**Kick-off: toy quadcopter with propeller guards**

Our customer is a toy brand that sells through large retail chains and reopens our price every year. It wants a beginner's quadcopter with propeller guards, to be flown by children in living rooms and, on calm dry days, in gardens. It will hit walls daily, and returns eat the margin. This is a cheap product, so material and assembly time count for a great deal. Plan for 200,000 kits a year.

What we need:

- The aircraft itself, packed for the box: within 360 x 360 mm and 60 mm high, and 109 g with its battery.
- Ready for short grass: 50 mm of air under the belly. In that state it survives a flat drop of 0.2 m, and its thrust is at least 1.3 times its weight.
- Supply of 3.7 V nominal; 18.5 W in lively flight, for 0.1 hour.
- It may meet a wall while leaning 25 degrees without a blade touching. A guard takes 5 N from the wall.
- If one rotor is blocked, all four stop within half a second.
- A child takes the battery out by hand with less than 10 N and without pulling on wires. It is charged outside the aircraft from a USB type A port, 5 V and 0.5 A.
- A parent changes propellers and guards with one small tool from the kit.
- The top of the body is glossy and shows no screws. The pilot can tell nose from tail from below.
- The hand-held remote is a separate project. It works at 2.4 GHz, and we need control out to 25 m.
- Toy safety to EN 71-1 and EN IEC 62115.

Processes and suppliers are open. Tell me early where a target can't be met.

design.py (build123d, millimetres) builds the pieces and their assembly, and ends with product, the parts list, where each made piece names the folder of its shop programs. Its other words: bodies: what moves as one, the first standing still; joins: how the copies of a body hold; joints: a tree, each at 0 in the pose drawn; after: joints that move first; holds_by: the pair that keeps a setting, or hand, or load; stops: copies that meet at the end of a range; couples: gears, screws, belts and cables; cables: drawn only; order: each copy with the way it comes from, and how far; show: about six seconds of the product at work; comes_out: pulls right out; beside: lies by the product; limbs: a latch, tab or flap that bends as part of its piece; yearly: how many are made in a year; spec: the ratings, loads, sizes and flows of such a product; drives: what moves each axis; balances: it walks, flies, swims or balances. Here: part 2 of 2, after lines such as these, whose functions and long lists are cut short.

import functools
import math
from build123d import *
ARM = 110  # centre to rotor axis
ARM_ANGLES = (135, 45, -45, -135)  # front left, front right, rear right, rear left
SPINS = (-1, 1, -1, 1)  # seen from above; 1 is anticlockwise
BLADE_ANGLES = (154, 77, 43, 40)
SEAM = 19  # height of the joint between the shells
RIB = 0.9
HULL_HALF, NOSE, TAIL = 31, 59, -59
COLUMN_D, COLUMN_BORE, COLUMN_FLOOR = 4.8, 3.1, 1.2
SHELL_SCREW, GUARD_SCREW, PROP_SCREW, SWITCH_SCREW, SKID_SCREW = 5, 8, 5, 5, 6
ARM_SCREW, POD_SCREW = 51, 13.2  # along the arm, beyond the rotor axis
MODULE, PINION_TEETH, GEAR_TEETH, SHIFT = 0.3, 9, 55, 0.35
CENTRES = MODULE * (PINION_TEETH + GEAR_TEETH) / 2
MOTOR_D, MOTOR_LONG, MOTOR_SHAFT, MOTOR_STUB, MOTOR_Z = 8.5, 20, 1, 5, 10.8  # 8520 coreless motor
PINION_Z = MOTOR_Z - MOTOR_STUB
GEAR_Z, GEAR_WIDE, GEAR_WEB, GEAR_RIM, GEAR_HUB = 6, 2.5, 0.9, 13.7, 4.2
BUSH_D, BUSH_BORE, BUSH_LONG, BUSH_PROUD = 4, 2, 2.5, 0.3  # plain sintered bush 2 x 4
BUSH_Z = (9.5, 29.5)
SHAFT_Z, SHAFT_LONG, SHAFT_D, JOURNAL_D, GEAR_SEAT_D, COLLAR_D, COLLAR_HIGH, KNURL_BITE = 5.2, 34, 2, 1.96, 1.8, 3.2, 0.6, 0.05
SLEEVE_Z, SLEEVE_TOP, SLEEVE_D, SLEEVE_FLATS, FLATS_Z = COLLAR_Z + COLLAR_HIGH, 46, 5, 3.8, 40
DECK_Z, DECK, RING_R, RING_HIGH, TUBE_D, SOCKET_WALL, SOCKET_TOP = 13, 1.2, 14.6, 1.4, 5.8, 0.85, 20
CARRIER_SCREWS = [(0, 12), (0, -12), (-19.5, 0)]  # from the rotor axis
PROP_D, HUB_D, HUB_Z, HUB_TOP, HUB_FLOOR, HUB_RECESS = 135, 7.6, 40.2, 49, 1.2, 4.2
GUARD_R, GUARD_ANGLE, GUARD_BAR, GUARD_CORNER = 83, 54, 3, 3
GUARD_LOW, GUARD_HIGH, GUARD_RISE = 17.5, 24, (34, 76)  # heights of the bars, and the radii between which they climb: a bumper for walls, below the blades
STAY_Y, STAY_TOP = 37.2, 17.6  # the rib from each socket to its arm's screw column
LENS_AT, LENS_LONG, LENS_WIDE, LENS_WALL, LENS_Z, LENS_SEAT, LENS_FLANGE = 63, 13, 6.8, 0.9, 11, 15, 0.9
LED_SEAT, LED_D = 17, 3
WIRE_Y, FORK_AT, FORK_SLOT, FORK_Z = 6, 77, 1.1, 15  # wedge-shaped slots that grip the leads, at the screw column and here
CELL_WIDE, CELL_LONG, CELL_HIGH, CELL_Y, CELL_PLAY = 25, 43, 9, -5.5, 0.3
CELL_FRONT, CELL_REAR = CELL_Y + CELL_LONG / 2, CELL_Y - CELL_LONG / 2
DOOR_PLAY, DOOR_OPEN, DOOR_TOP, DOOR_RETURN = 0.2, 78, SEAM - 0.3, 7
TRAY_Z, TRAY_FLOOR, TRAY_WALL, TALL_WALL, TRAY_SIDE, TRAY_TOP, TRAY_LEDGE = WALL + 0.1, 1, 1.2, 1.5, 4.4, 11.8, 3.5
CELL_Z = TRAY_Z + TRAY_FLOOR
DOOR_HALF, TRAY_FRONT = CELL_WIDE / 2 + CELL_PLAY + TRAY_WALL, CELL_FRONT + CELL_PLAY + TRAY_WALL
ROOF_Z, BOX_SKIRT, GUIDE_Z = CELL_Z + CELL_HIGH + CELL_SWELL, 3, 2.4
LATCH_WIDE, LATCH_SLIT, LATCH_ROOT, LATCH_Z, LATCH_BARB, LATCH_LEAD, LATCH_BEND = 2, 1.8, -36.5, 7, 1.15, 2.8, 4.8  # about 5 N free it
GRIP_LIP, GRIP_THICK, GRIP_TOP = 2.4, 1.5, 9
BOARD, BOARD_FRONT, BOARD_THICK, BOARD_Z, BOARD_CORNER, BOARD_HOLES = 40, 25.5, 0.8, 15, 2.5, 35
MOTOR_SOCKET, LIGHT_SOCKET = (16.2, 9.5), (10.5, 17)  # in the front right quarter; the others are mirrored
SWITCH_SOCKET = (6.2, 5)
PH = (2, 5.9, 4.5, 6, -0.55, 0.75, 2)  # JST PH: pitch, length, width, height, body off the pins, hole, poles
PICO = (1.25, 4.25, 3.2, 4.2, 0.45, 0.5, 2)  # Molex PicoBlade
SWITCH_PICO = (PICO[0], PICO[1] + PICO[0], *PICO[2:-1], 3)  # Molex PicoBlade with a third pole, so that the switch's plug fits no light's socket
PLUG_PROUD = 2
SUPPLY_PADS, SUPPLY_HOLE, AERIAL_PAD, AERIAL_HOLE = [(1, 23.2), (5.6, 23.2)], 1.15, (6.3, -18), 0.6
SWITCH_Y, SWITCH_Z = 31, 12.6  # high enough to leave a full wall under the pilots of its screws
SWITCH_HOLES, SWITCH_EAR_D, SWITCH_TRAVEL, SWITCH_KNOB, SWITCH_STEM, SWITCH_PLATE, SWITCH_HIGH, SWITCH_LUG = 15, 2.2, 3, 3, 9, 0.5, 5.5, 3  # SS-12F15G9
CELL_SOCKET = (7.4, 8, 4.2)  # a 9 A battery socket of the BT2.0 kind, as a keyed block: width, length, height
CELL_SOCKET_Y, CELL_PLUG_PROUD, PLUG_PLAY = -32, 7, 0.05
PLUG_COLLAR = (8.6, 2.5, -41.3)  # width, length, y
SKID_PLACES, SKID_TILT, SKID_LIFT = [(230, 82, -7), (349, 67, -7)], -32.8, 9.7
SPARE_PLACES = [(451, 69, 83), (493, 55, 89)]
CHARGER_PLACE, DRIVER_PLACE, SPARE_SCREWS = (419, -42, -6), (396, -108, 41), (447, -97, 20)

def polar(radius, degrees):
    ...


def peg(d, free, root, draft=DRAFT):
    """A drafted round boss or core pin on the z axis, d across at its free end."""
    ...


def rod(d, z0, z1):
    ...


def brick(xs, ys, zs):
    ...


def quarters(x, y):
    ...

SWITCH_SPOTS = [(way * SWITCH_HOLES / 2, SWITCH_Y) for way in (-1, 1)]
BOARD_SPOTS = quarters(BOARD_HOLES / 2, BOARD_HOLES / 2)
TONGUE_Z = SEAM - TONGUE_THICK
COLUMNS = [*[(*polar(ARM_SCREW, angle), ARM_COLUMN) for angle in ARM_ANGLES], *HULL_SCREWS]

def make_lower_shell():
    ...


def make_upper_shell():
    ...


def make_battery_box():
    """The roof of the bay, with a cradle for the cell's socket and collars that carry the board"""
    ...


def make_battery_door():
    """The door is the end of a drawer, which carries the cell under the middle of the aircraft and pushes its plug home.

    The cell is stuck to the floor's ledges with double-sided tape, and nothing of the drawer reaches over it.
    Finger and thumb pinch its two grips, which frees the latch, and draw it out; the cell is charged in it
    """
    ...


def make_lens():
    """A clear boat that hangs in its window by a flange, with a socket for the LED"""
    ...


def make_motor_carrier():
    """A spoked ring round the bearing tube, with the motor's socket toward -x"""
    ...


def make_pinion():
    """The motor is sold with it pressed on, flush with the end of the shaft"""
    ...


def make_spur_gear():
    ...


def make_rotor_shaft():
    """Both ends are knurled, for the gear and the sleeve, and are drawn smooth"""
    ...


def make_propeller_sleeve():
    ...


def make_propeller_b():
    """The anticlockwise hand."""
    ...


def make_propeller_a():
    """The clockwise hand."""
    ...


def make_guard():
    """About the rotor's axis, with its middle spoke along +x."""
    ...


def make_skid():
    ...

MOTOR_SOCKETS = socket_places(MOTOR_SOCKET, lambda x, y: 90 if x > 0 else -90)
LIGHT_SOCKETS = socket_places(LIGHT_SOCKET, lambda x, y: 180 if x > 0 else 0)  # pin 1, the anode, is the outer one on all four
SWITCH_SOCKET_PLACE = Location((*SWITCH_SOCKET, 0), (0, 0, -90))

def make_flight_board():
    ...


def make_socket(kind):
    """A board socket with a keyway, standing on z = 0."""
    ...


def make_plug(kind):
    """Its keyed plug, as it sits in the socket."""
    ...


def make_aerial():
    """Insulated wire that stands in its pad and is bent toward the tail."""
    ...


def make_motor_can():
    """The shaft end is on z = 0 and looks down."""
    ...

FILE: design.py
def make_motor_shaft():
    with BuildPart() as shaft:
        add(rod(MOTOR_SHAFT, -MOTOR_STUB, MOTOR_LONG - 3.1))
    return shaft.part


def make_bush():
    with BuildPart() as bush:
        add(rod(BUSH_D, 0, BUSH_LONG))
        chamfer(bush.edges().filter_by(GeomType.CIRCLE), 0.15)
        Hole(BUSH_BORE / 2)
    return bush.part


def make_led():
    with BuildPart() as led:
        add(rod(LED_D, 1, 5.2))
        fillet(led.edges().sort_by(Axis.Z)[-1], 1.4)
        add(rod(3.8, 0, 1))
        with GridLocations(2.5, 0, 2, 1):
            add(brick((-0.25, 0.25), (-0.25, 0.25), (-4, 0)))
    return led.part


def make_switch_body():
    """The face of its plate is on z = 0 and looks down."""
    slot = (SWITCH_KNOB + SWITCH_TRAVEL) / 2
    with BuildPart() as switch:
        with BuildSketch():
            RectangleRounded(SWITCH_HOLES + 4.5, 5.8, 1)
            with GridLocations(SWITCH_HOLES, 0, 2, 1):
                Circle(SWITCH_EAR_D / 2, mode=Mode.SUBTRACT)
        extrude(amount=SWITCH_PLATE)
        add(brick((-5.3, 5.3), (-2.9, 2.9), (0, SWITCH_HIGH)))
        add(brick((-slot, slot), (-1.55, 1.55), (0, 3)), mode=Mode.SUBTRACT)
        add(brick((-slot - 1, slot + 1), (-2.25, 2.25), (SWITCH_PLATE, 3)), mode=Mode.SUBTRACT)
        with GridLocations(SWITCH_LUG, 0, 3, 1):
            add(brick((-0.25, 0.25), (-1, 1), (SWITCH_HIGH, SWITCH_HIGH + 3)))
    return switch.part


def make_switch_slider():
    half = SWITCH_KNOB / 2
    with BuildPart() as slider:
        add(brick((-half, half), (-half, half), (-SWITCH_STEM, 1)))
        add(brick((-half - 0.9, half + 0.9), (-2.2, 2.2), (SWITCH_PLATE + 0.05, 2.95)))
    return slider.part


def make_cell():
    with BuildPart() as cell:
        Box(CELL_WIDE, CELL_LONG, CELL_HIGH, align=(Align.CENTER, Align.CENTER, Align.MIN))
        fillet(cell.edges().filter_by(Axis.Y), 0.8)
    return cell.part


def make_cell_socket():
    """Its mouth looks toward -y."""
    wide, long, high = CELL_SOCKET
    with BuildPart() as socket:
        add(brick((-wide / 2, wide / 2), (-long / 2, long / 2), (0, high)))
        add(brick((0.6 - wide / 2, wide / 2 - 0.6), (-long / 2, 1), (0.6, high - 0.6)), mode=Mode.SUBTRACT)
        add(brick((-0.6, 0.6), (-long / 2, 0), (1, high)), mode=Mode.SUBTRACT)
    return socket.part


def make_cell_plug():
    """With a lead-in at its nose, and a collar by which the drawer carries it."""
    (wide, long, high), (collar_wide, collar_long, collar_y) = CELL_SOCKET, PLUG_COLLAR
    side, rear = 0.6 + PLUG_PLAY, -long / 2 - CELL_PLUG_PROUD
    with BuildPart() as plug:
        add(brick((side - wide / 2, wide / 2 - side), (rear, 0.8), (side, high - side)))
        chamfer(plug.faces().sort_by(Axis.Y)[-1].edges(), 0.6)
        add(brick((-0.5, 0.5), (rear, -0.8), (1, high)))
        with Locations((0, collar_y - CELL_SOCKET_Y, high / 2)):
            Box(collar_wide, collar_long, high - 2 * side)
    return plug.part


def make_screw(d, long):
    """A pan-head screw for plastics; its head bears on z = 0."""
    head, high = 1.9 * d, 0.83 * d
    with BuildPart() as screw:
        with BuildSketch(Plane.XZ):
            Polygon((0, -long), (0.15, -long), (d / 2, 0.8 * d - long), (d / 2, 0), (head / 2, 0), (head / 2, 0.58 * high), (0.35 * head, high), (0, high), align=None)
        revolve(axis=Axis.Z)
        with Locations((0, 0, high)), PolarLocations(0, 2, 0, 180):  # cross recess
            Box(0.55 * head, 0.12 * head, high, mode=Mode.SUBTRACT)
    return screw.part


# ---------------------------------------------------------------- Accessories
CHARGER_HIGH, CHARGER_LONG, DRIVER_D, DRIVER_GRIP = 8, 41, 7.5, 38


def make_charger_case():
    with BuildPart() as case:
        with BuildSketch() as plan:
            Polygon((-10.5, 0), (10.5, 0), (10.5, 21), (4.5, 29), (4, CHARGER_LONG), (-4, CHARGER_LONG), (-4.5, 29), (-10.5, 21), align=None)
            fillet(plan.vertices(), 2)
        extrude(amount=CHARGER_HIGH)
        fillet(case.edges().filter_by(Plane.XY), 1.5)
    return case.part


def make_usb_plug():
    """USB type A, 12 x 4.5."""
    middle = CHARGER_HIGH / 2
    with BuildPart() as plug:
        add(brick((-6, 6), (-14, 0), (middle - 2.25, middle + 2.25)))
        add(brick((-5.7, 5.7), (-14, -5), (middle - 0.1, middle + 1.95)), mode=Mode.SUBTRACT)
        with Locations((0, -8, middle + 2)), GridLocations(5, 0, 2, 1):
            Box(2.4, 2, 1, mode=Mode.SUBTRACT)
    return plug.part


def make_driver_handle():
    with BuildPart() as handle:
        add(rod(DRIVER_D, 0, DRIVER_GRIP))
        fillet(handle.edges().filter_by(GeomType.CIRCLE), 1.5)
        with PolarLocations(DRIVER_D / 2 + 0.3, 6, 30):
            add(rod(1.8, 0, DRIVER_GRIP - 10), mode=Mode.SUBTRACT)
        add(rod(2, 16, DRIVER_GRIP), mode=Mode.SUBTRACT)
    return handle.part


def make_driver_blade():
    with BuildPart() as blade:
        add(rod(2, 16, 100))
        add(peg(0.5, 102, 100, 20))
    return blade.part


# ---------------------------------------------------------------- Places
ROTORS = [Rot(0, 0, angle) * Pos(ARM, 0) for angle in ARM_ANGLES]  # x points outward
PROPELLERS = [Pos(rotor.position) * Rot(0, 0, angle) for rotor, angle in zip(ROTORS, BLADE_ANGLES)]
MOTORS = [rotor * Pos(-CENTRES, 0) for rotor in ROTORS]
ON_BOARD = Pos(0, 0, BOARD_Z + BOARD_THICK)
FROM_BELOW = Rot(180, 0, 0)
CELL_SOCKET_PLACE = Pos(0, CELL_SOCKET_Y, ROOF_Z + RIB)


def lying(x, y, turn):
    return Location((x, y, 0), (0, 0, turn))


CHARGER = lying(*CHARGER_PLACE)
CHARGER_END = lying(390, -49, 200)
DRIVER = lying(*DRIVER_PLACE) * Location((0, 0, DRIVER_D / 2), (0, 90, 0))

if __name__ == "__main__":
    carrier, bush, shaft, gear, sleeve = make_motor_carrier(), make_bush(), make_rotor_shaft(), make_spur_gear(), make_propeller_sleeve()
    can, motor_shaft, pinion = make_motor_can(), make_motor_shaft(), make_pinion()
    propeller_a, propeller_b, guard, skid, lens, led = make_propeller_a(), make_propeller_b(), make_guard(), make_skid(), make_lens(), make_led()
    motor_socket, motor_plug, light_socket, light_plug = make_socket(PH), make_plug(PH), make_socket(PICO), make_plug(PICO)
    shell_screw, guard_screw = make_screw(1.4, SHELL_SCREW), make_screw(1.4, GUARD_SCREW)
    prop_screw, switch_screw, skid_screw = make_screw(1.7, PROP_SCREW), make_screw(1.7, SWITCH_SCREW), make_screw(1.7, SKID_SCREW)
    cell_plug = make_cell_plug()
    assembly = Compound(
        children=[
            Location() * make_lower_shell(),  # Lower shell-1
            Location() * make_upper_shell(),  # Upper shell-1
            Location() * make_battery_box(),  # Battery box-1
            Location() * make_battery_door(),  # Battery door-1
            *[rotor * carrier for rotor in ROTORS],  # Motor carrier
            *[rotor * Pos(0, 0, z) * bush for rotor in ROTORS for z in BUSH_Z],  # Bush
            *[rotor * Pos(0, 0, SHAFT_Z) * shaft for rotor in ROTORS],  # Rotor shaft
            *[rotor * Pos(0, 0, GEAR_Z) * gear for rotor in ROTORS],  # Spur gear
            *[place * sleeve for place in PROPELLERS],  # Propeller sleeve
            *[motor * Pos(0, 0, MOTOR_Z) * can for motor in MOTORS[0::2]],  # Motor can
            *[motor * Pos(0, 0, MOTOR_Z) * motor_shaft for motor in MOTORS[0::2]],  # Motor shaft
            *[motor * Pos(0, 0, PINION_Z) * pinion for motor in MOTORS[0::2]],  # Pinion
            *[motor * Pos(0, 0, MOTOR_Z) * can for motor in MOTORS[1::2]],  # Motor can B
            *[motor * Pos(0, 0, MOTOR_Z) * motor_shaft for motor in MOTORS[1::2]],  # Motor shaft B
            *[motor * Pos(0, 0, PINION_Z) * pinion for motor in MOTORS[1::2]],  # Pinion B
            *[place * propeller_a for place in PROPELLERS[0::2]],  # Propeller A
            *[place * propeller_b for place in PROPELLERS[1::2]],  # Propeller B
            *[place * Pos(0, 0, SLEEVE_TOP + HUB_FLOOR) * prop_screw for place in PROPELLERS],  # Propeller screw
            *[rotor * guard for rotor in ROTORS],  # Guard
            *[rotor * Pos(LENS_AT - ARM, 0) * lens for rotor in ROTORS[:2]],  # Front lens
            *[rotor * Pos(LENS_AT - ARM, 0) * lens for rotor in ROTORS[2:]],  # Rear lens
            *[rotor * Location((LENS_AT - ARM, 0, LED_SEAT + 1), (180, 0, 90)) * led for rotor in ROTORS],  # LED
            Pos(0, 0, BOARD_Z) * make_flight_board(),  # Flight board-1
            *[ON_BOARD * place * motor_socket for place in MOTOR_SOCKETS],  # Motor socket
            *[ON_BOARD * place * motor_plug for place in MOTOR_SOCKETS],  # Motor plug
            *[ON_BOARD * place * light_socket for place in LIGHT_SOCKETS],  # Light socket
            *[ON_BOARD * place * light_plug for place in LIGHT_SOCKETS],  # Light plug
            ON_BOARD * SWITCH_SOCKET_PLACE * make_socket(SWITCH_PICO),  # Switch socket-1
            ON_BOARD * SWITCH_SOCKET_PLACE * make_plug(SWITCH_PICO),  # Switch plug-1
            ON_BOARD * Pos(*AERIAL_PAD) * make_aerial(),  # Aerial-1
            Pos(0, SWITCH_Y, SWITCH_Z) * make_switch_body(),  # Switch body-1
            Pos(-SWITCH_TRAVEL / 2, SWITCH_Y, SWITCH_Z) * make_switch_slider(),  # Switch slider-1
            Pos(0, CELL_Y, CELL_Z) * make_cell(),  # Cell-1
            CELL_SOCKET_PLACE * make_cell_socket(),  # Cell socket-1
            CELL_SOCKET_PLACE * cell_plug,  # Cell plug-1
            *[rotor * Pos(POD_SCREW, 0, TONGUE_Z - COLUMN_FLOOR) * FROM_BELOW * guard_screw for rotor in ROTORS],  # Guard screw
            *[Pos(x, y, top - COLUMN_FLOOR) * FROM_BELOW * shell_screw for x, y, top in COLUMNS],  # Shell screw
            *[ON_BOARD * Pos(x, y) * shell_screw for x, y in BOARD_SPOTS],  # Shell screw
            *[rotor * Pos(x, y, DECK_Z + DECK) * shell_screw for rotor in ROTORS for x, y in CARRIER_SCREWS],  # Shell screw
            *[Pos(x, y, SWITCH_Z + SWITCH_PLATE) * switch_screw for x, y in SWITCH_SPOTS],  # Switch screw
            *[lying(*place) * Location((0, 0, SKID_LIFT), (SKID_TILT, 0, 0)) * skid for place in SKID_PLACES],  # Skid
            lying(*SPARE_PLACES[0]) * Pos(0, 0, -HUB_Z) * propeller_a,  # Propeller A-3
            lying(*SPARE_PLACES[1]) * Pos(0, 0, -HUB_Z) * propeller_b,  # Propeller B-3
            *[lying(*SPARE_SCREWS) * Location((k % 2, 3.8 * k - 5.7, 1.6), (0, -90, 0)) * skid_screw for k in range(4)],  # Skid screw
            CHARGER * make_charger_case(),  # Charger case-1
            CHARGER * make_usb_plug(),  # Charger USB plug-1
            CHARGER_END * Rot(0, 0, 180) * make_cell_socket(),  # Charger socket-1
            DRIVER * make_driver_handle(),  # Screwdriver handle-1
            DRIVER * make_driver_blade(),  # Screwdriver blade-1
        ]
    )


# ---------------------------------------------------------------- Product
FOUR = (1, 2, 3, 4)
UP, DOWN = [0, 0, 1], [0, 0, -1]
PROPELLER_OF = {1: "Propeller A-1", 2: "Propeller B-1", 3: "Propeller A-2", 4: "Propeller B-2"}
CAN_OF, SHAFT_OF, PINION_OF = ({1: f"{name}-1", 2: f"{name} B-1", 3: f"{name}-2", 4: f"{name} B-2"} for name in ("Motor can", "Motor shaft", "Pinion"))
LENS_OF = {1: "Front lens-1", 2: "Front lens-2", 3: "Rear lens-1", 4: "Rear lens-2"}
RED, BLACK, GREY = "#c8102a paint", "#141416 plastic", "#3d414c plastic"
# Two part numbers, by the way the shaft turns, seen from the pinion, with plus on the red or white lead. The B motors drive the B propellers.
MOTOR = "brushed coreless motor 8520 {}, 3.7 V 1.8 A, 16000 rpm/V, 0.5 ohm, with 9-tooth brass pinion, module 0.3"
MOTOR_CW, MOTOR_CCW = MOTOR.format("CW, red and blue leads"), MOTOR.format("CCW, white and black leads")
SWITCH = "slide switch SS-12F15G9 with ears, 0.5 A 50 V"
CHARGING_LEAD = "USB charging lead 5 V 0.5 A with 4.2 V cut-off"
SCREWDRIVER = "cross-head screwdriver PH00"
RATIO = GEAR_TEETH / PINION_TEETH
THRUST, KNOCK = 0.52, 5  # newtons: a rotor at full speed, a guard against a wall


def copies(name, first, last):
    return [f"{name}-{k}" for k in range(first, last + 1)]


def at(place, x=0, y=0, z=0):
    return list((place * Pos(x, y, z)).position)


def put(names, way, travel=30):
    return {"put": [names] if isinstance(names, str) else names, "from": way, "travel": travel}


def drive_steps(k):
    return [
        {"put": [f"Motor carrier-{k}"]},
        put(f"Bush-{2 * k - 1}", DOWN, 6),
        put(f"Bush-{2 * k}", UP, 6),
        put(f"Rotor shaft-{k}", UP),
        put(f"Spur gear-{k}", DOWN, 8),
        put(f"Propeller sleeve-{k}", UP, 10),
        put([CAN_OF[k], SHAFT_OF[k], PINION_OF[k]], UP, 45),
    ]


def lead(d, colour, points, start, end, body="frame"):
    """A wire through the points, which leaves the first one along start and reaches the last along end."""
    ways = [start, *(Vector(b) - Vector(a) for a, b in zip(points, points[2:])), end]
    return {"d": d, "finish": f"{colour} plastic", "through": [[body, list(Vector(point)), list(Vector(way).normalized())] for point, way in zip(points, ways)]}


def arm_leads(k):
    """The motor's pair and the light's pair, wedged in the forks on either side of the arm; laid out in the front right quarter and mirrored."""
    sx, sy = quarters(1, 1)[k - 1]
    top, board = MOTOR_Z + MOTOR_LONG, BOARD_Z + BOARD_THICK
    mirrored = lambda points: [(sx * x, sy * y, z) for x, y, z in points]
    in_arm = lambda points: [at(Rot(0, 0, 45), *point) for point in points]
    leads = []
    plus, minus = ("red", "blue") if SPINS[k - 1] < 0 else ("white", "black")
    for way, colour in zip((-1, 1), (plus, minus) if sx * sy > 0 else (minus, plus)):  # pin 1 is the inner one on one diagonal and the outer on the other
        side, (x, y), plug, end, low = 0.36 * way - WIRE_Y, MOTOR_SOCKET, board + PH[3] + PLUG_PROUD, ARM - CENTRES - 1.2 * way - 0.6, FORK_Z + 2.8
        over = [(end, 0, top), (end - 0.3, -0.7, top + 1.8), (end - 1.2, -2.8, top + 2.4), (end - 3.2, side + 0.7, top + 0.6), (92, side, 26.5), (87, side, 21)]
        run = in_arm([*over, *[(along, side, low) for along in (FORK_AT + 3, FORK_AT, ARM_SCREW, ARM_SCREW - 3)], (41, side, 20), (33, side + 0.6, 25)])
        y += way * PH[0] / 2
        leads.append(lead(0.7, colour, mirrored([*run, (x + 3.6, y + 3.6, plug + 3.8), (x + 1, y + 1, plug + 2.8), (x, y, plug)]), UP, DOWN))
    for way, colour in zip((-1, 1), ("yellow", "black")):
        side, (x, y), plug, pin, low = 0.31 * way + WIRE_Y, LIGHT_SOCKET, board + PICO[3] + PLUG_PROUD, LED_SEAT + 5, FORK_Z + 1.4
        over = [(LENS_AT, 1.25 * way, pin), (LENS_AT - 0.5, 1.25 * way + 0.5, pin + 1.8), (LENS_AT - 2.4, 0.7 * way + 2.6, pin + 2.4), (LENS_AT - 5, side - 1, pin), (ARM_SCREW + 4.5, side, low + 1.2)]
        run = in_arm([*over, *[(along, side, low) for along in (ARM_SCREW + 1.5, ARM_SCREW)], (ARM_SCREW - 4, side, STAY_TOP + 1.2), (42, side, 20.6), (33, side - 0.8, 24)])
        x -= way * PICO[0] / 2
        leads.append(lead(0.6, colour, mirrored([*run, (x + 3.2, y + 3.2, plug + 3.6), (x + 0.9, y + 0.9, plug + 2.6), (x, y, plug)]), UP, DOWN))
    return leads


def supply_leads():
    """The cell's own pair, in a loop in the drawer's channel, and the pair from the socket to the board."""
    pin_z, board, loop = ROOF_Z + RIB + CELL_SOCKET[2] / 2, BOARD_Z + BOARD_THICK, 4.8
    plug, socket = CELL_SOCKET_Y - CELL_SOCKET[1] / 2 - CELL_PLUG_PROUD, CELL_SOCKET_Y + CELL_SOCKET[1] / 2
    ahead, astern, low = [0, 1, 0], [0, -1, 0], pin_z - 2 * loop
    leads = []
    for x, colour, (pad_x, pad_y) in zip((-1, 1), ("red", "black"), SUPPLY_PADS):
        half_loop = [(x, plug - 0.5 - loop * math.sin(math.radians(a)), pin_z - loop - loop * math.cos(math.radians(a))) for a in (45, 90, 135)]
        leads.append(lead(1.5, colour, [(x, CELL_REAR, low), (x, plug + 3, low), *half_loop, (x, plug, pin_z)], astern, ahead, "door"))
        leads.append(lead(1.5, colour, [(x, socket, pin_z), (x, socket + 4, pin_z + 1.5), (x, socket + 9, 20.5), (x, -10, 22.5), (x + 0.5, 6, 22.5), (pad_x - 0.5, pad_y - 6.5, 22.3), (pad_x, pad_y - 1.8, 20.2), (pad_x, pad_y, board)], ahead, DOWN))
    return leads


def switch_leads():
    """From the middle lug and the lug on the "on" side to the outer poles of the switch's plug."""
    lug, plug, (x, y) = SWITCH_Z + SWITCH_HIGH + 3, BOARD_Z + BOARD_THICK + SWITCH_PICO[3] + PLUG_PROUD, SWITCH_SOCKET
    ends = [(0, y - SWITCH_PICO[0], 4.6), (SWITCH_LUG, y + SWITCH_PICO[0], 3.4)]
    return [lead(0.6, "white", [(lug_x, SWITCH_Y, lug), (lug_x + 0.2, SWITCH_Y - 1, lug + 2.6), (lug_x + 0.8, SWITCH_Y - 4.5, lug + 4), (x - 0.5, pin_y + 4, plug + rise), (x, pin_y + 1, plug + rise - 1.2), (x, pin_y, plug)], UP, DOWN) for lug_x, pin_y, rise in ends]


def charging_lead():
    hank = [(421, 14, 3), (411, 24, 2), (399, 21, 1), (386, 2, 1), (377, -15, 1), (378, -27, 1), (387, -28, 1), (391, -17, 1.5), (385, 2, 3.2), (375, 21, 1.5), (376, 34, 1), (387, 37, 1), (391, 25, 1), (382, 3, 5.4), (380, -14, 3.4), (384, -22, 3.4), (391, -17, 5), (387, 2, 7.6), (385, 24, 4), (392, 36, 3.4), (401, 31, 3.4), (396, 16, 4.5), (384, -2, 9.8), (383, -20, 6.5), (385, -34, 3.4)]
    way = lambda place: list(Vector(at(place, y=1)) - place.position)
    return lead(2, "black", [at(CHARGER, 0, CHARGER_LONG, CHARGER_HIGH / 2), *hank, at(CHARGER_END, 0, -CELL_SOCKET[1] / 2, CELL_SOCKET[2] / 2)], way(CHARGER), way(CHARGER_END))


BESIDE = [*copies("Skid", 1, 2), "Propeller A-3", "Propeller B-3", *copies("Skid screw", 1, 4), "Charger case-1", "Charger USB plug-1", "Charger socket-1", "Screwdriver handle-1", "Screwdriver blade-1"]

product = {
    "name": "Toy quadcopter with propeller guards",
    "yearly": 200000,
    "pieces": {
        "Lower shell": {"folder": "lower_shell", "material": "ABS", "finish": RED},
        "Upper shell": {"folder": "upper_shell", "material": "ABS", "finish": RED},
        "Battery box": {"folder": "battery_box", "material": "ABS", "finish": BLACK},
        "Battery door": {"folder": "battery_door", "material": "ABS", "finish": "#c8102a plastic"},
        "Motor carrier": {"folder": "motor_carrier", "material": "PA6-GF30", "finish": BLACK},
        "Rotor shaft": {"folder": "rotor_shaft", "material": "bolt steel 23MnB4", "finish": "steel"},
        "Spur gear": {"folder": "spur_gear", "material": "acetal (POM)", "finish": "white plastic"},
        "Propeller sleeve": {"folder": "propeller_sleeve", "material": "acetal (POM)", "finish": BLACK},
        "Propeller A": {"folder": "propeller_a", "material": "PP", "finish": GREY},
        "Propeller B": {"folder": "propeller_b", "material": "PP", "finish": GREY},
        "Guard": {"folder": "guard", "material": "PP", "finish": BLACK},
        "Skid": {"folder": "skid", "material": "PP", "finish": BLACK},
        "Front lens": {"folder": "lens", "material": "PS", "finish": "clear green plastic"},
        "Rear lens": {"folder": "lens", "material": "PS", "finish": "clear red plastic"},
        "Flight board": {"folder": "flight_board", "material": "FR4", "finish": "green"},
        "Bush": {"bought": "oil-filled sintered bronze bush 2 x 4 x 2.5", "material": "sintered bronze", "finish": "bronze", "grams": 0.15},
        "Motor can": {"bought": MOTOR_CW, "material": "steel", "finish": "nickel", "grams": 4.8},
        "Motor shaft": {"bought": MOTOR_CW, "material": "steel", "finish": "steel", "grams": 0.14},
        "Pinion": {"bought": MOTOR_CW, "material": "brass", "finish": "brass", "grams": 0.15},
        "Motor can B": {"bought": MOTOR_CCW, "material": "steel", "finish": "nickel", "grams": 4.8},
        "Motor shaft B": {"bought": MOTOR_CCW, "material": "steel", "finish": "steel", "grams": 0.14},
        "Pinion B": {"bought": MOTOR_CCW, "material": "brass", "finish": "brass", "grams": 0.15},
        "LED": {"bought": "LED 3", "finish": "clear", "grams": 0.1},
        "Motor socket": {"bought": "JST PH socket, 2 poles, 2 A", "material": "PA6", "finish": "white plastic", "grams": 0.12},
        "Motor plug": {"bought": "JST PH plug, 2 poles, 2 A", "material": "PA6", "finish": "white plastic", "grams": 0.1},
        "Light socket": {"bought": "Molex PicoBlade socket, 2 poles, 1 A", "material": "PA6", "finish": "white plastic", "grams": 0.05},
        "Light plug": {"bought": "Molex PicoBlade plug, 2 poles, 1 A", "material": "PA6", "finish": "white plastic", "grams": 0.04},
        "Switch socket": {"bought": "Molex PicoBlade socket, 3 poles, 1 A", "material": "PA6", "finish": "white plastic", "grams": 0.07},
        "Switch plug": {"bought": "Molex PicoBlade plug, 3 poles, 1 A", "material": "PA6", "finish": "white plastic", "grams": 0.05},
        "Aerial": {"bought": "insulated copper wire 0.5 x 32", "material": "copper", "finish": BLACK, "grams": 0.05},
        "Switch body": {"bought": SWITCH, "material": "steel", "finish": "nickel", "grams": 0.7},
        "Switch slider": {"bought": SWITCH, "material": "acetal (POM)", "finish": BLACK, "grams": 0.1},
        "Cell": {"bought": "lithium polymer cell 3.7 V 550 mAh 25C with protection board and thermistor", "finish": "aluminium", "grams": 14},
        "Cell socket": {"bought": "battery socket BT2.0, 2 poles, 9 A", "material": "PA6", "finish": "white plastic", "grams": 0.2},
        "Cell plug": {"bought": "battery plug BT2.0, 2 poles, 9 A", "material": "PA6", "finish": "white plastic", "grams": 0.2},
        "Shell screw": {"bought": f"TAPPING 1.4x{SHELL_SCREW}"},
        "Guard screw": {"bought": f"TAPPING 1.4x{GUARD_SCREW}"},
        "Switch screw": {"bought": f"TAPPING 1.7x{SWITCH_SCREW}"},
        "Propeller screw": {"bought": f"TAPPING 1.7x{PROP_SCREW}", "finish": "blackened steel"},
        "Skid screw": {"bought": f"TAPPING 1.7x{SKID_SCREW}"},
        "Charger case": {"bought": CHARGING_LEAD, "material": "ABS", "finish": BLACK, "grams": 5},
        "Charger USB plug": {"bought": CHARGING_LEAD, "material": "steel", "finish": "nickel", "grams": 2},
        # this socket is the far end of the charging lead, and is bought with it
        "Charger socket": {"bought": "battery socket BT2.0, 2 poles, 9 A", "material": "PA6", "finish": "white plastic", "grams": 0.2},
        "Screwdriver handle": {"bought": SCREWDRIVER, "material": "PS", "finish": "clear", "grams": 1.6},

        "Screwdriver blade": {"bought": SCREWDRIVER, "material": "steel", "finish": "nickel", "grams": 2.1},
    },
    "bodies": {
        "frame": ["Lower shell-1"],
        **{f"rotor {k}": [f"Rotor shaft-{k}", f"Spur gear-{k}", f"Propeller sleeve-{k}", PROPELLER_OF[k], f"Propeller screw-{k}"] for k in FOUR},
        **{f"motor {k}": [SHAFT_OF[k], PINION_OF[k]] for k in FOUR},
        "door": ["Battery door-1", "Cell-1", "Cell plug-1"],
        "slider": ["Switch slider-1"],
    },
    "joins": [
        *[[f"Bush-{2 * k - j}", f"Motor carrier-{k}", "press"] for k in FOUR for j in (0, 1)],
        *[[f"{name}-{k}", f"Rotor shaft-{k}", "press"] for k in FOUR for name in ("Spur gear", "Propeller sleeve")],
        # the ribs hold each motor upright and in mesh; a drop of instant adhesive through the socket's windows keeps it from turning
        *[[CAN_OF[k], f"Motor carrier-{k}", how] for k in FOUR for how in ("press", "glue")],
        *[[f"{name} plug-{k}", f"{name} socket-{k}", "press"] for name, k in [*((name, k) for name in ("Motor", "Light") for k in FOUR), ("Switch", 1)]],
        *[[piece, LENS_OF[k], "glue"] for k in FOUR for piece in (f"LED-{k}", "Lower shell-1")],
        # shoulders take the push and pull on the cell's plug and socket; the glue only keeps them down in their seats
        ["Cell plug-1", "Battery door-1", "glue"],
        ["Cell socket-1", "Battery box-1", "glue"],
        *[[f"{name}-{k}", "Flight board-1", "solder"] for k in FOUR for name in ("Motor socket", "Light socket")],
        ["Switch socket-1", "Flight board-1", "solder"],
        ["Aerial-1", "Flight board-1", "solder"],
        ["Cell-1", "Battery door-1", "glue"],  # double-sided tape: cell, plug and drawer are changed as one pack
    ],
    "joints": [
        *[{"name": f"rotor {k}", "type": "hinge", "on": "frame", "moves": f"rotor {k}", "at": at(ROTORS[k - 1], z=SEAM), "axis": [0, 0, SPINS[k - 1]]} for k in FOUR],
        *[{"name": f"motor {k}", "type": "hinge", "on": "frame", "moves": f"motor {k}", "at": at(MOTORS[k - 1], z=SEAM), "axis": [0, 0, SPINS[k - 1]]} for k in FOUR],
        {"name": "door", "type": "slide", "on": "frame", "moves": "door", "at": [0, CELL_REAR, TRAY_SIDE], "axis": [0, -1, 0], "range": [0, DOOR_OPEN], "comes_out": True, "after": {"latch": LATCH_BEND}, "holds_by": ["Battery door-1", "Lower shell-1"]},
        {"name": "power", "type": "slide", "on": "frame", "moves": "slider", "at": [0, SWITCH_Y, SWITCH_Z], "axis": [1, 0, 0], "range": [0, SWITCH_TRAVEL], "holds_by": ["Switch slider-1", "Switch body-1"]},
    ],
    "limbs": [{"name": "latch", "of": "Battery door-1", "box": [[DOOR_HALF - LATCH_WIDE - 0.2, TAIL - 1, 0], [DOOR_HALF + GRIP_LIP + 1, LATCH_ROOT, SEAM]], "at": [DOOR_HALF - LATCH_WIDE / 2, LATCH_ROOT, LATCH_Z], "axis": [0, 0, -1], "range": [0, LATCH_BEND]}],
    "stops": [
        {"joint": "door", "at": 0, "between": ["Battery door-1", "Lower shell-1"]},
        *[{"joint": "power", "at": end, "between": ["Switch slider-1", "Switch body-1"]} for end in (0, SWITCH_TRAVEL)],
    ],
    "couples": [{"follows": f"motor {k}", "drive": f"rotor {k}", "ratio": -RATIO, "between": [PINION_OF[k], f"Spur gear-{k}"]} for k in FOUR],
    # The motor gives 0.6 mN m an ampere above the 0.15 A that it idles on, and has 0.5 ohm. Rated: 1.5 A, 0.81 mN m, 1.1 W lost. Peak: 1.8 A, 0.99 mN m.
    # Through 55 : 9 at 90 per cent, and behind 0.08 ohm in cell, protection, plug, fuse and leads, full throttle at 3.7 V is 5800 rpm and 1.8 A:
    # 2.0 N in all, 1.5 times the weight with skids, wire and paint. In hover it takes 1.25 A and loses 0.8 W, to air that passes from the pod's top to its louvres.
    "drives": [{"joint": f"rotor {k}", "by": [CAN_OF[k], SHAFT_OF[k]], "rated": 0.0044, "peak": 0.0054, "speed": 34200, "brake": False} for k in FOUR],
    "balances": True,
    # CELL, 3.7 V: the cell, whose own protection board cuts off a short, a flat cell and, by its thermistor, a hot one;
    #   its plug and socket (9 A), a 20 AWG pair to J1, the 8 A fuse F1. It is charged outside, on the USB lead, which holds the charger.
    # VBAT, behind the fuse, 3.7 A in hover, 5 A in lively flight and 7.3 A at full throttle:
    #   Motors 1 to 4, 1.8 A each at the peak: MOSFETs Q1 to Q4 with flyback diodes, 2 A sockets J2 to J5, a pair through each arm.
    #     Every socket has plus on pin 1, and every plug its red or white lead there: the motor's part number sets the way it turns.
    #     U1 reads the current at shunt R14, staggering the pulses to tell the motors apart. It holds each to 1.8 A by its duty,
    #     also at the start, and stops all four within 0.2 s when one is blocked and would draw 6.4 A.
    #   Lights 1 to 4, 15 mA each: MOSFET Q5 and a resistor each, sockets J6 to J9 with the anode on pin 1, a pair through each arm.
    # +3V0, 40 mA: from VBAT through J11 and the slide switch to regulator U4, for controller U1, inertial sensor U2 and radio U3.
    #   The switch is on pins 1 and 3 of J11. Pin 2 is on no net, so a light's plug that is pushed in there closes no circuit.
    # There are no brakes or encoders. All gate drive comes through the switch: when it is off, resistors hold Q1 to Q5 shut.
    "cables": [*supply_leads(), *switch_leads(), *(wire for k in FOUR for wire in arm_leads(k)), charging_lead()],
    "order": [
        {"put": ["Lower shell-1"]},
        put(list(LENS_OF.values()), UP),
        put(copies("LED", 1, 4), UP),
        put(["Switch body-1", "Switch slider-1"], UP),
        put(copies("Switch screw", 1, 2), UP),
        *[step for k in FOUR for step in ({"group": f"drive {k}", "steps": drive_steps(k)}, put(f"@drive {k}", UP))],
        put(copies("Shell screw", 12, 23), UP, 45),
        put("Battery box-1", UP),
        {"group": "board", "steps": [{"put": ["Flight board-1"]}, put(copies("Motor socket", 1, 4) + copies("Light socket", 1, 4) + ["Switch socket-1", "Aerial-1"], UP, 10)]},
        put("@board", UP),
        put("Cell socket-1", UP),  # it hangs on the board's leads
        put(copies("Shell screw", 8, 11), UP),
        put(copies("Motor plug", 1, 4) + copies("Light plug", 1, 4) + ["Switch plug-1"], UP),
        put("Upper shell-1", UP, 40),
        put(copies("Shell screw", 1, 7), DOWN),
        *[put(f"Guard-{k}", [*polar(1, ARM_ANGLES[k - 1]), 0], 25) for k in FOUR],
        put(copies("Guard screw", 1, 4), DOWN),
        put(list(PROPELLER_OF.values()), UP, 15),
        put(copies("Propeller screw", 1, 4), UP, 15),
        {"group": "drawer", "steps": [{"put": ["Battery door-1"]}, put("Cell-1", UP, 20), put("Cell plug-1", UP, 10)]},
        put("@drawer", [0, -1, 0], 85),
        put(BESIDE, UP),
    ],
    "beside": BESIDE,
    "show": [
        {"move": {"power": SWITCH_TRAVEL}, "seconds": 0.5},
        {"light": True, "seconds": 0.5},
        {"move": {f"rotor {k}": 360 for k in FOUR}, "seconds": 1.5},
        {"move": {f"rotor {k}": 2880 for k in FOUR}, "seconds": 3.5, "steady": True},
    ],
    "spec": {
        "grams": 109,
        "volts": 3.7,
        "watts": 18.5,
        "run_hours": 0.1,
        "loads": [
            *[{"on": PROPELLER_OF[k], "newtons": THRUST, "way": UP, "at": at(ROTORS[k - 1], z=HUB_TOP)} for k in FOUR],
            {"on": "Guard-2", "newtons": KNOCK, "way": [*polar(-1, ARM_ANGLES[1]), 0], "at": at(ROTORS[1], GUARD_R, 0, GUARD_HIGH)},
        ],
    },
}
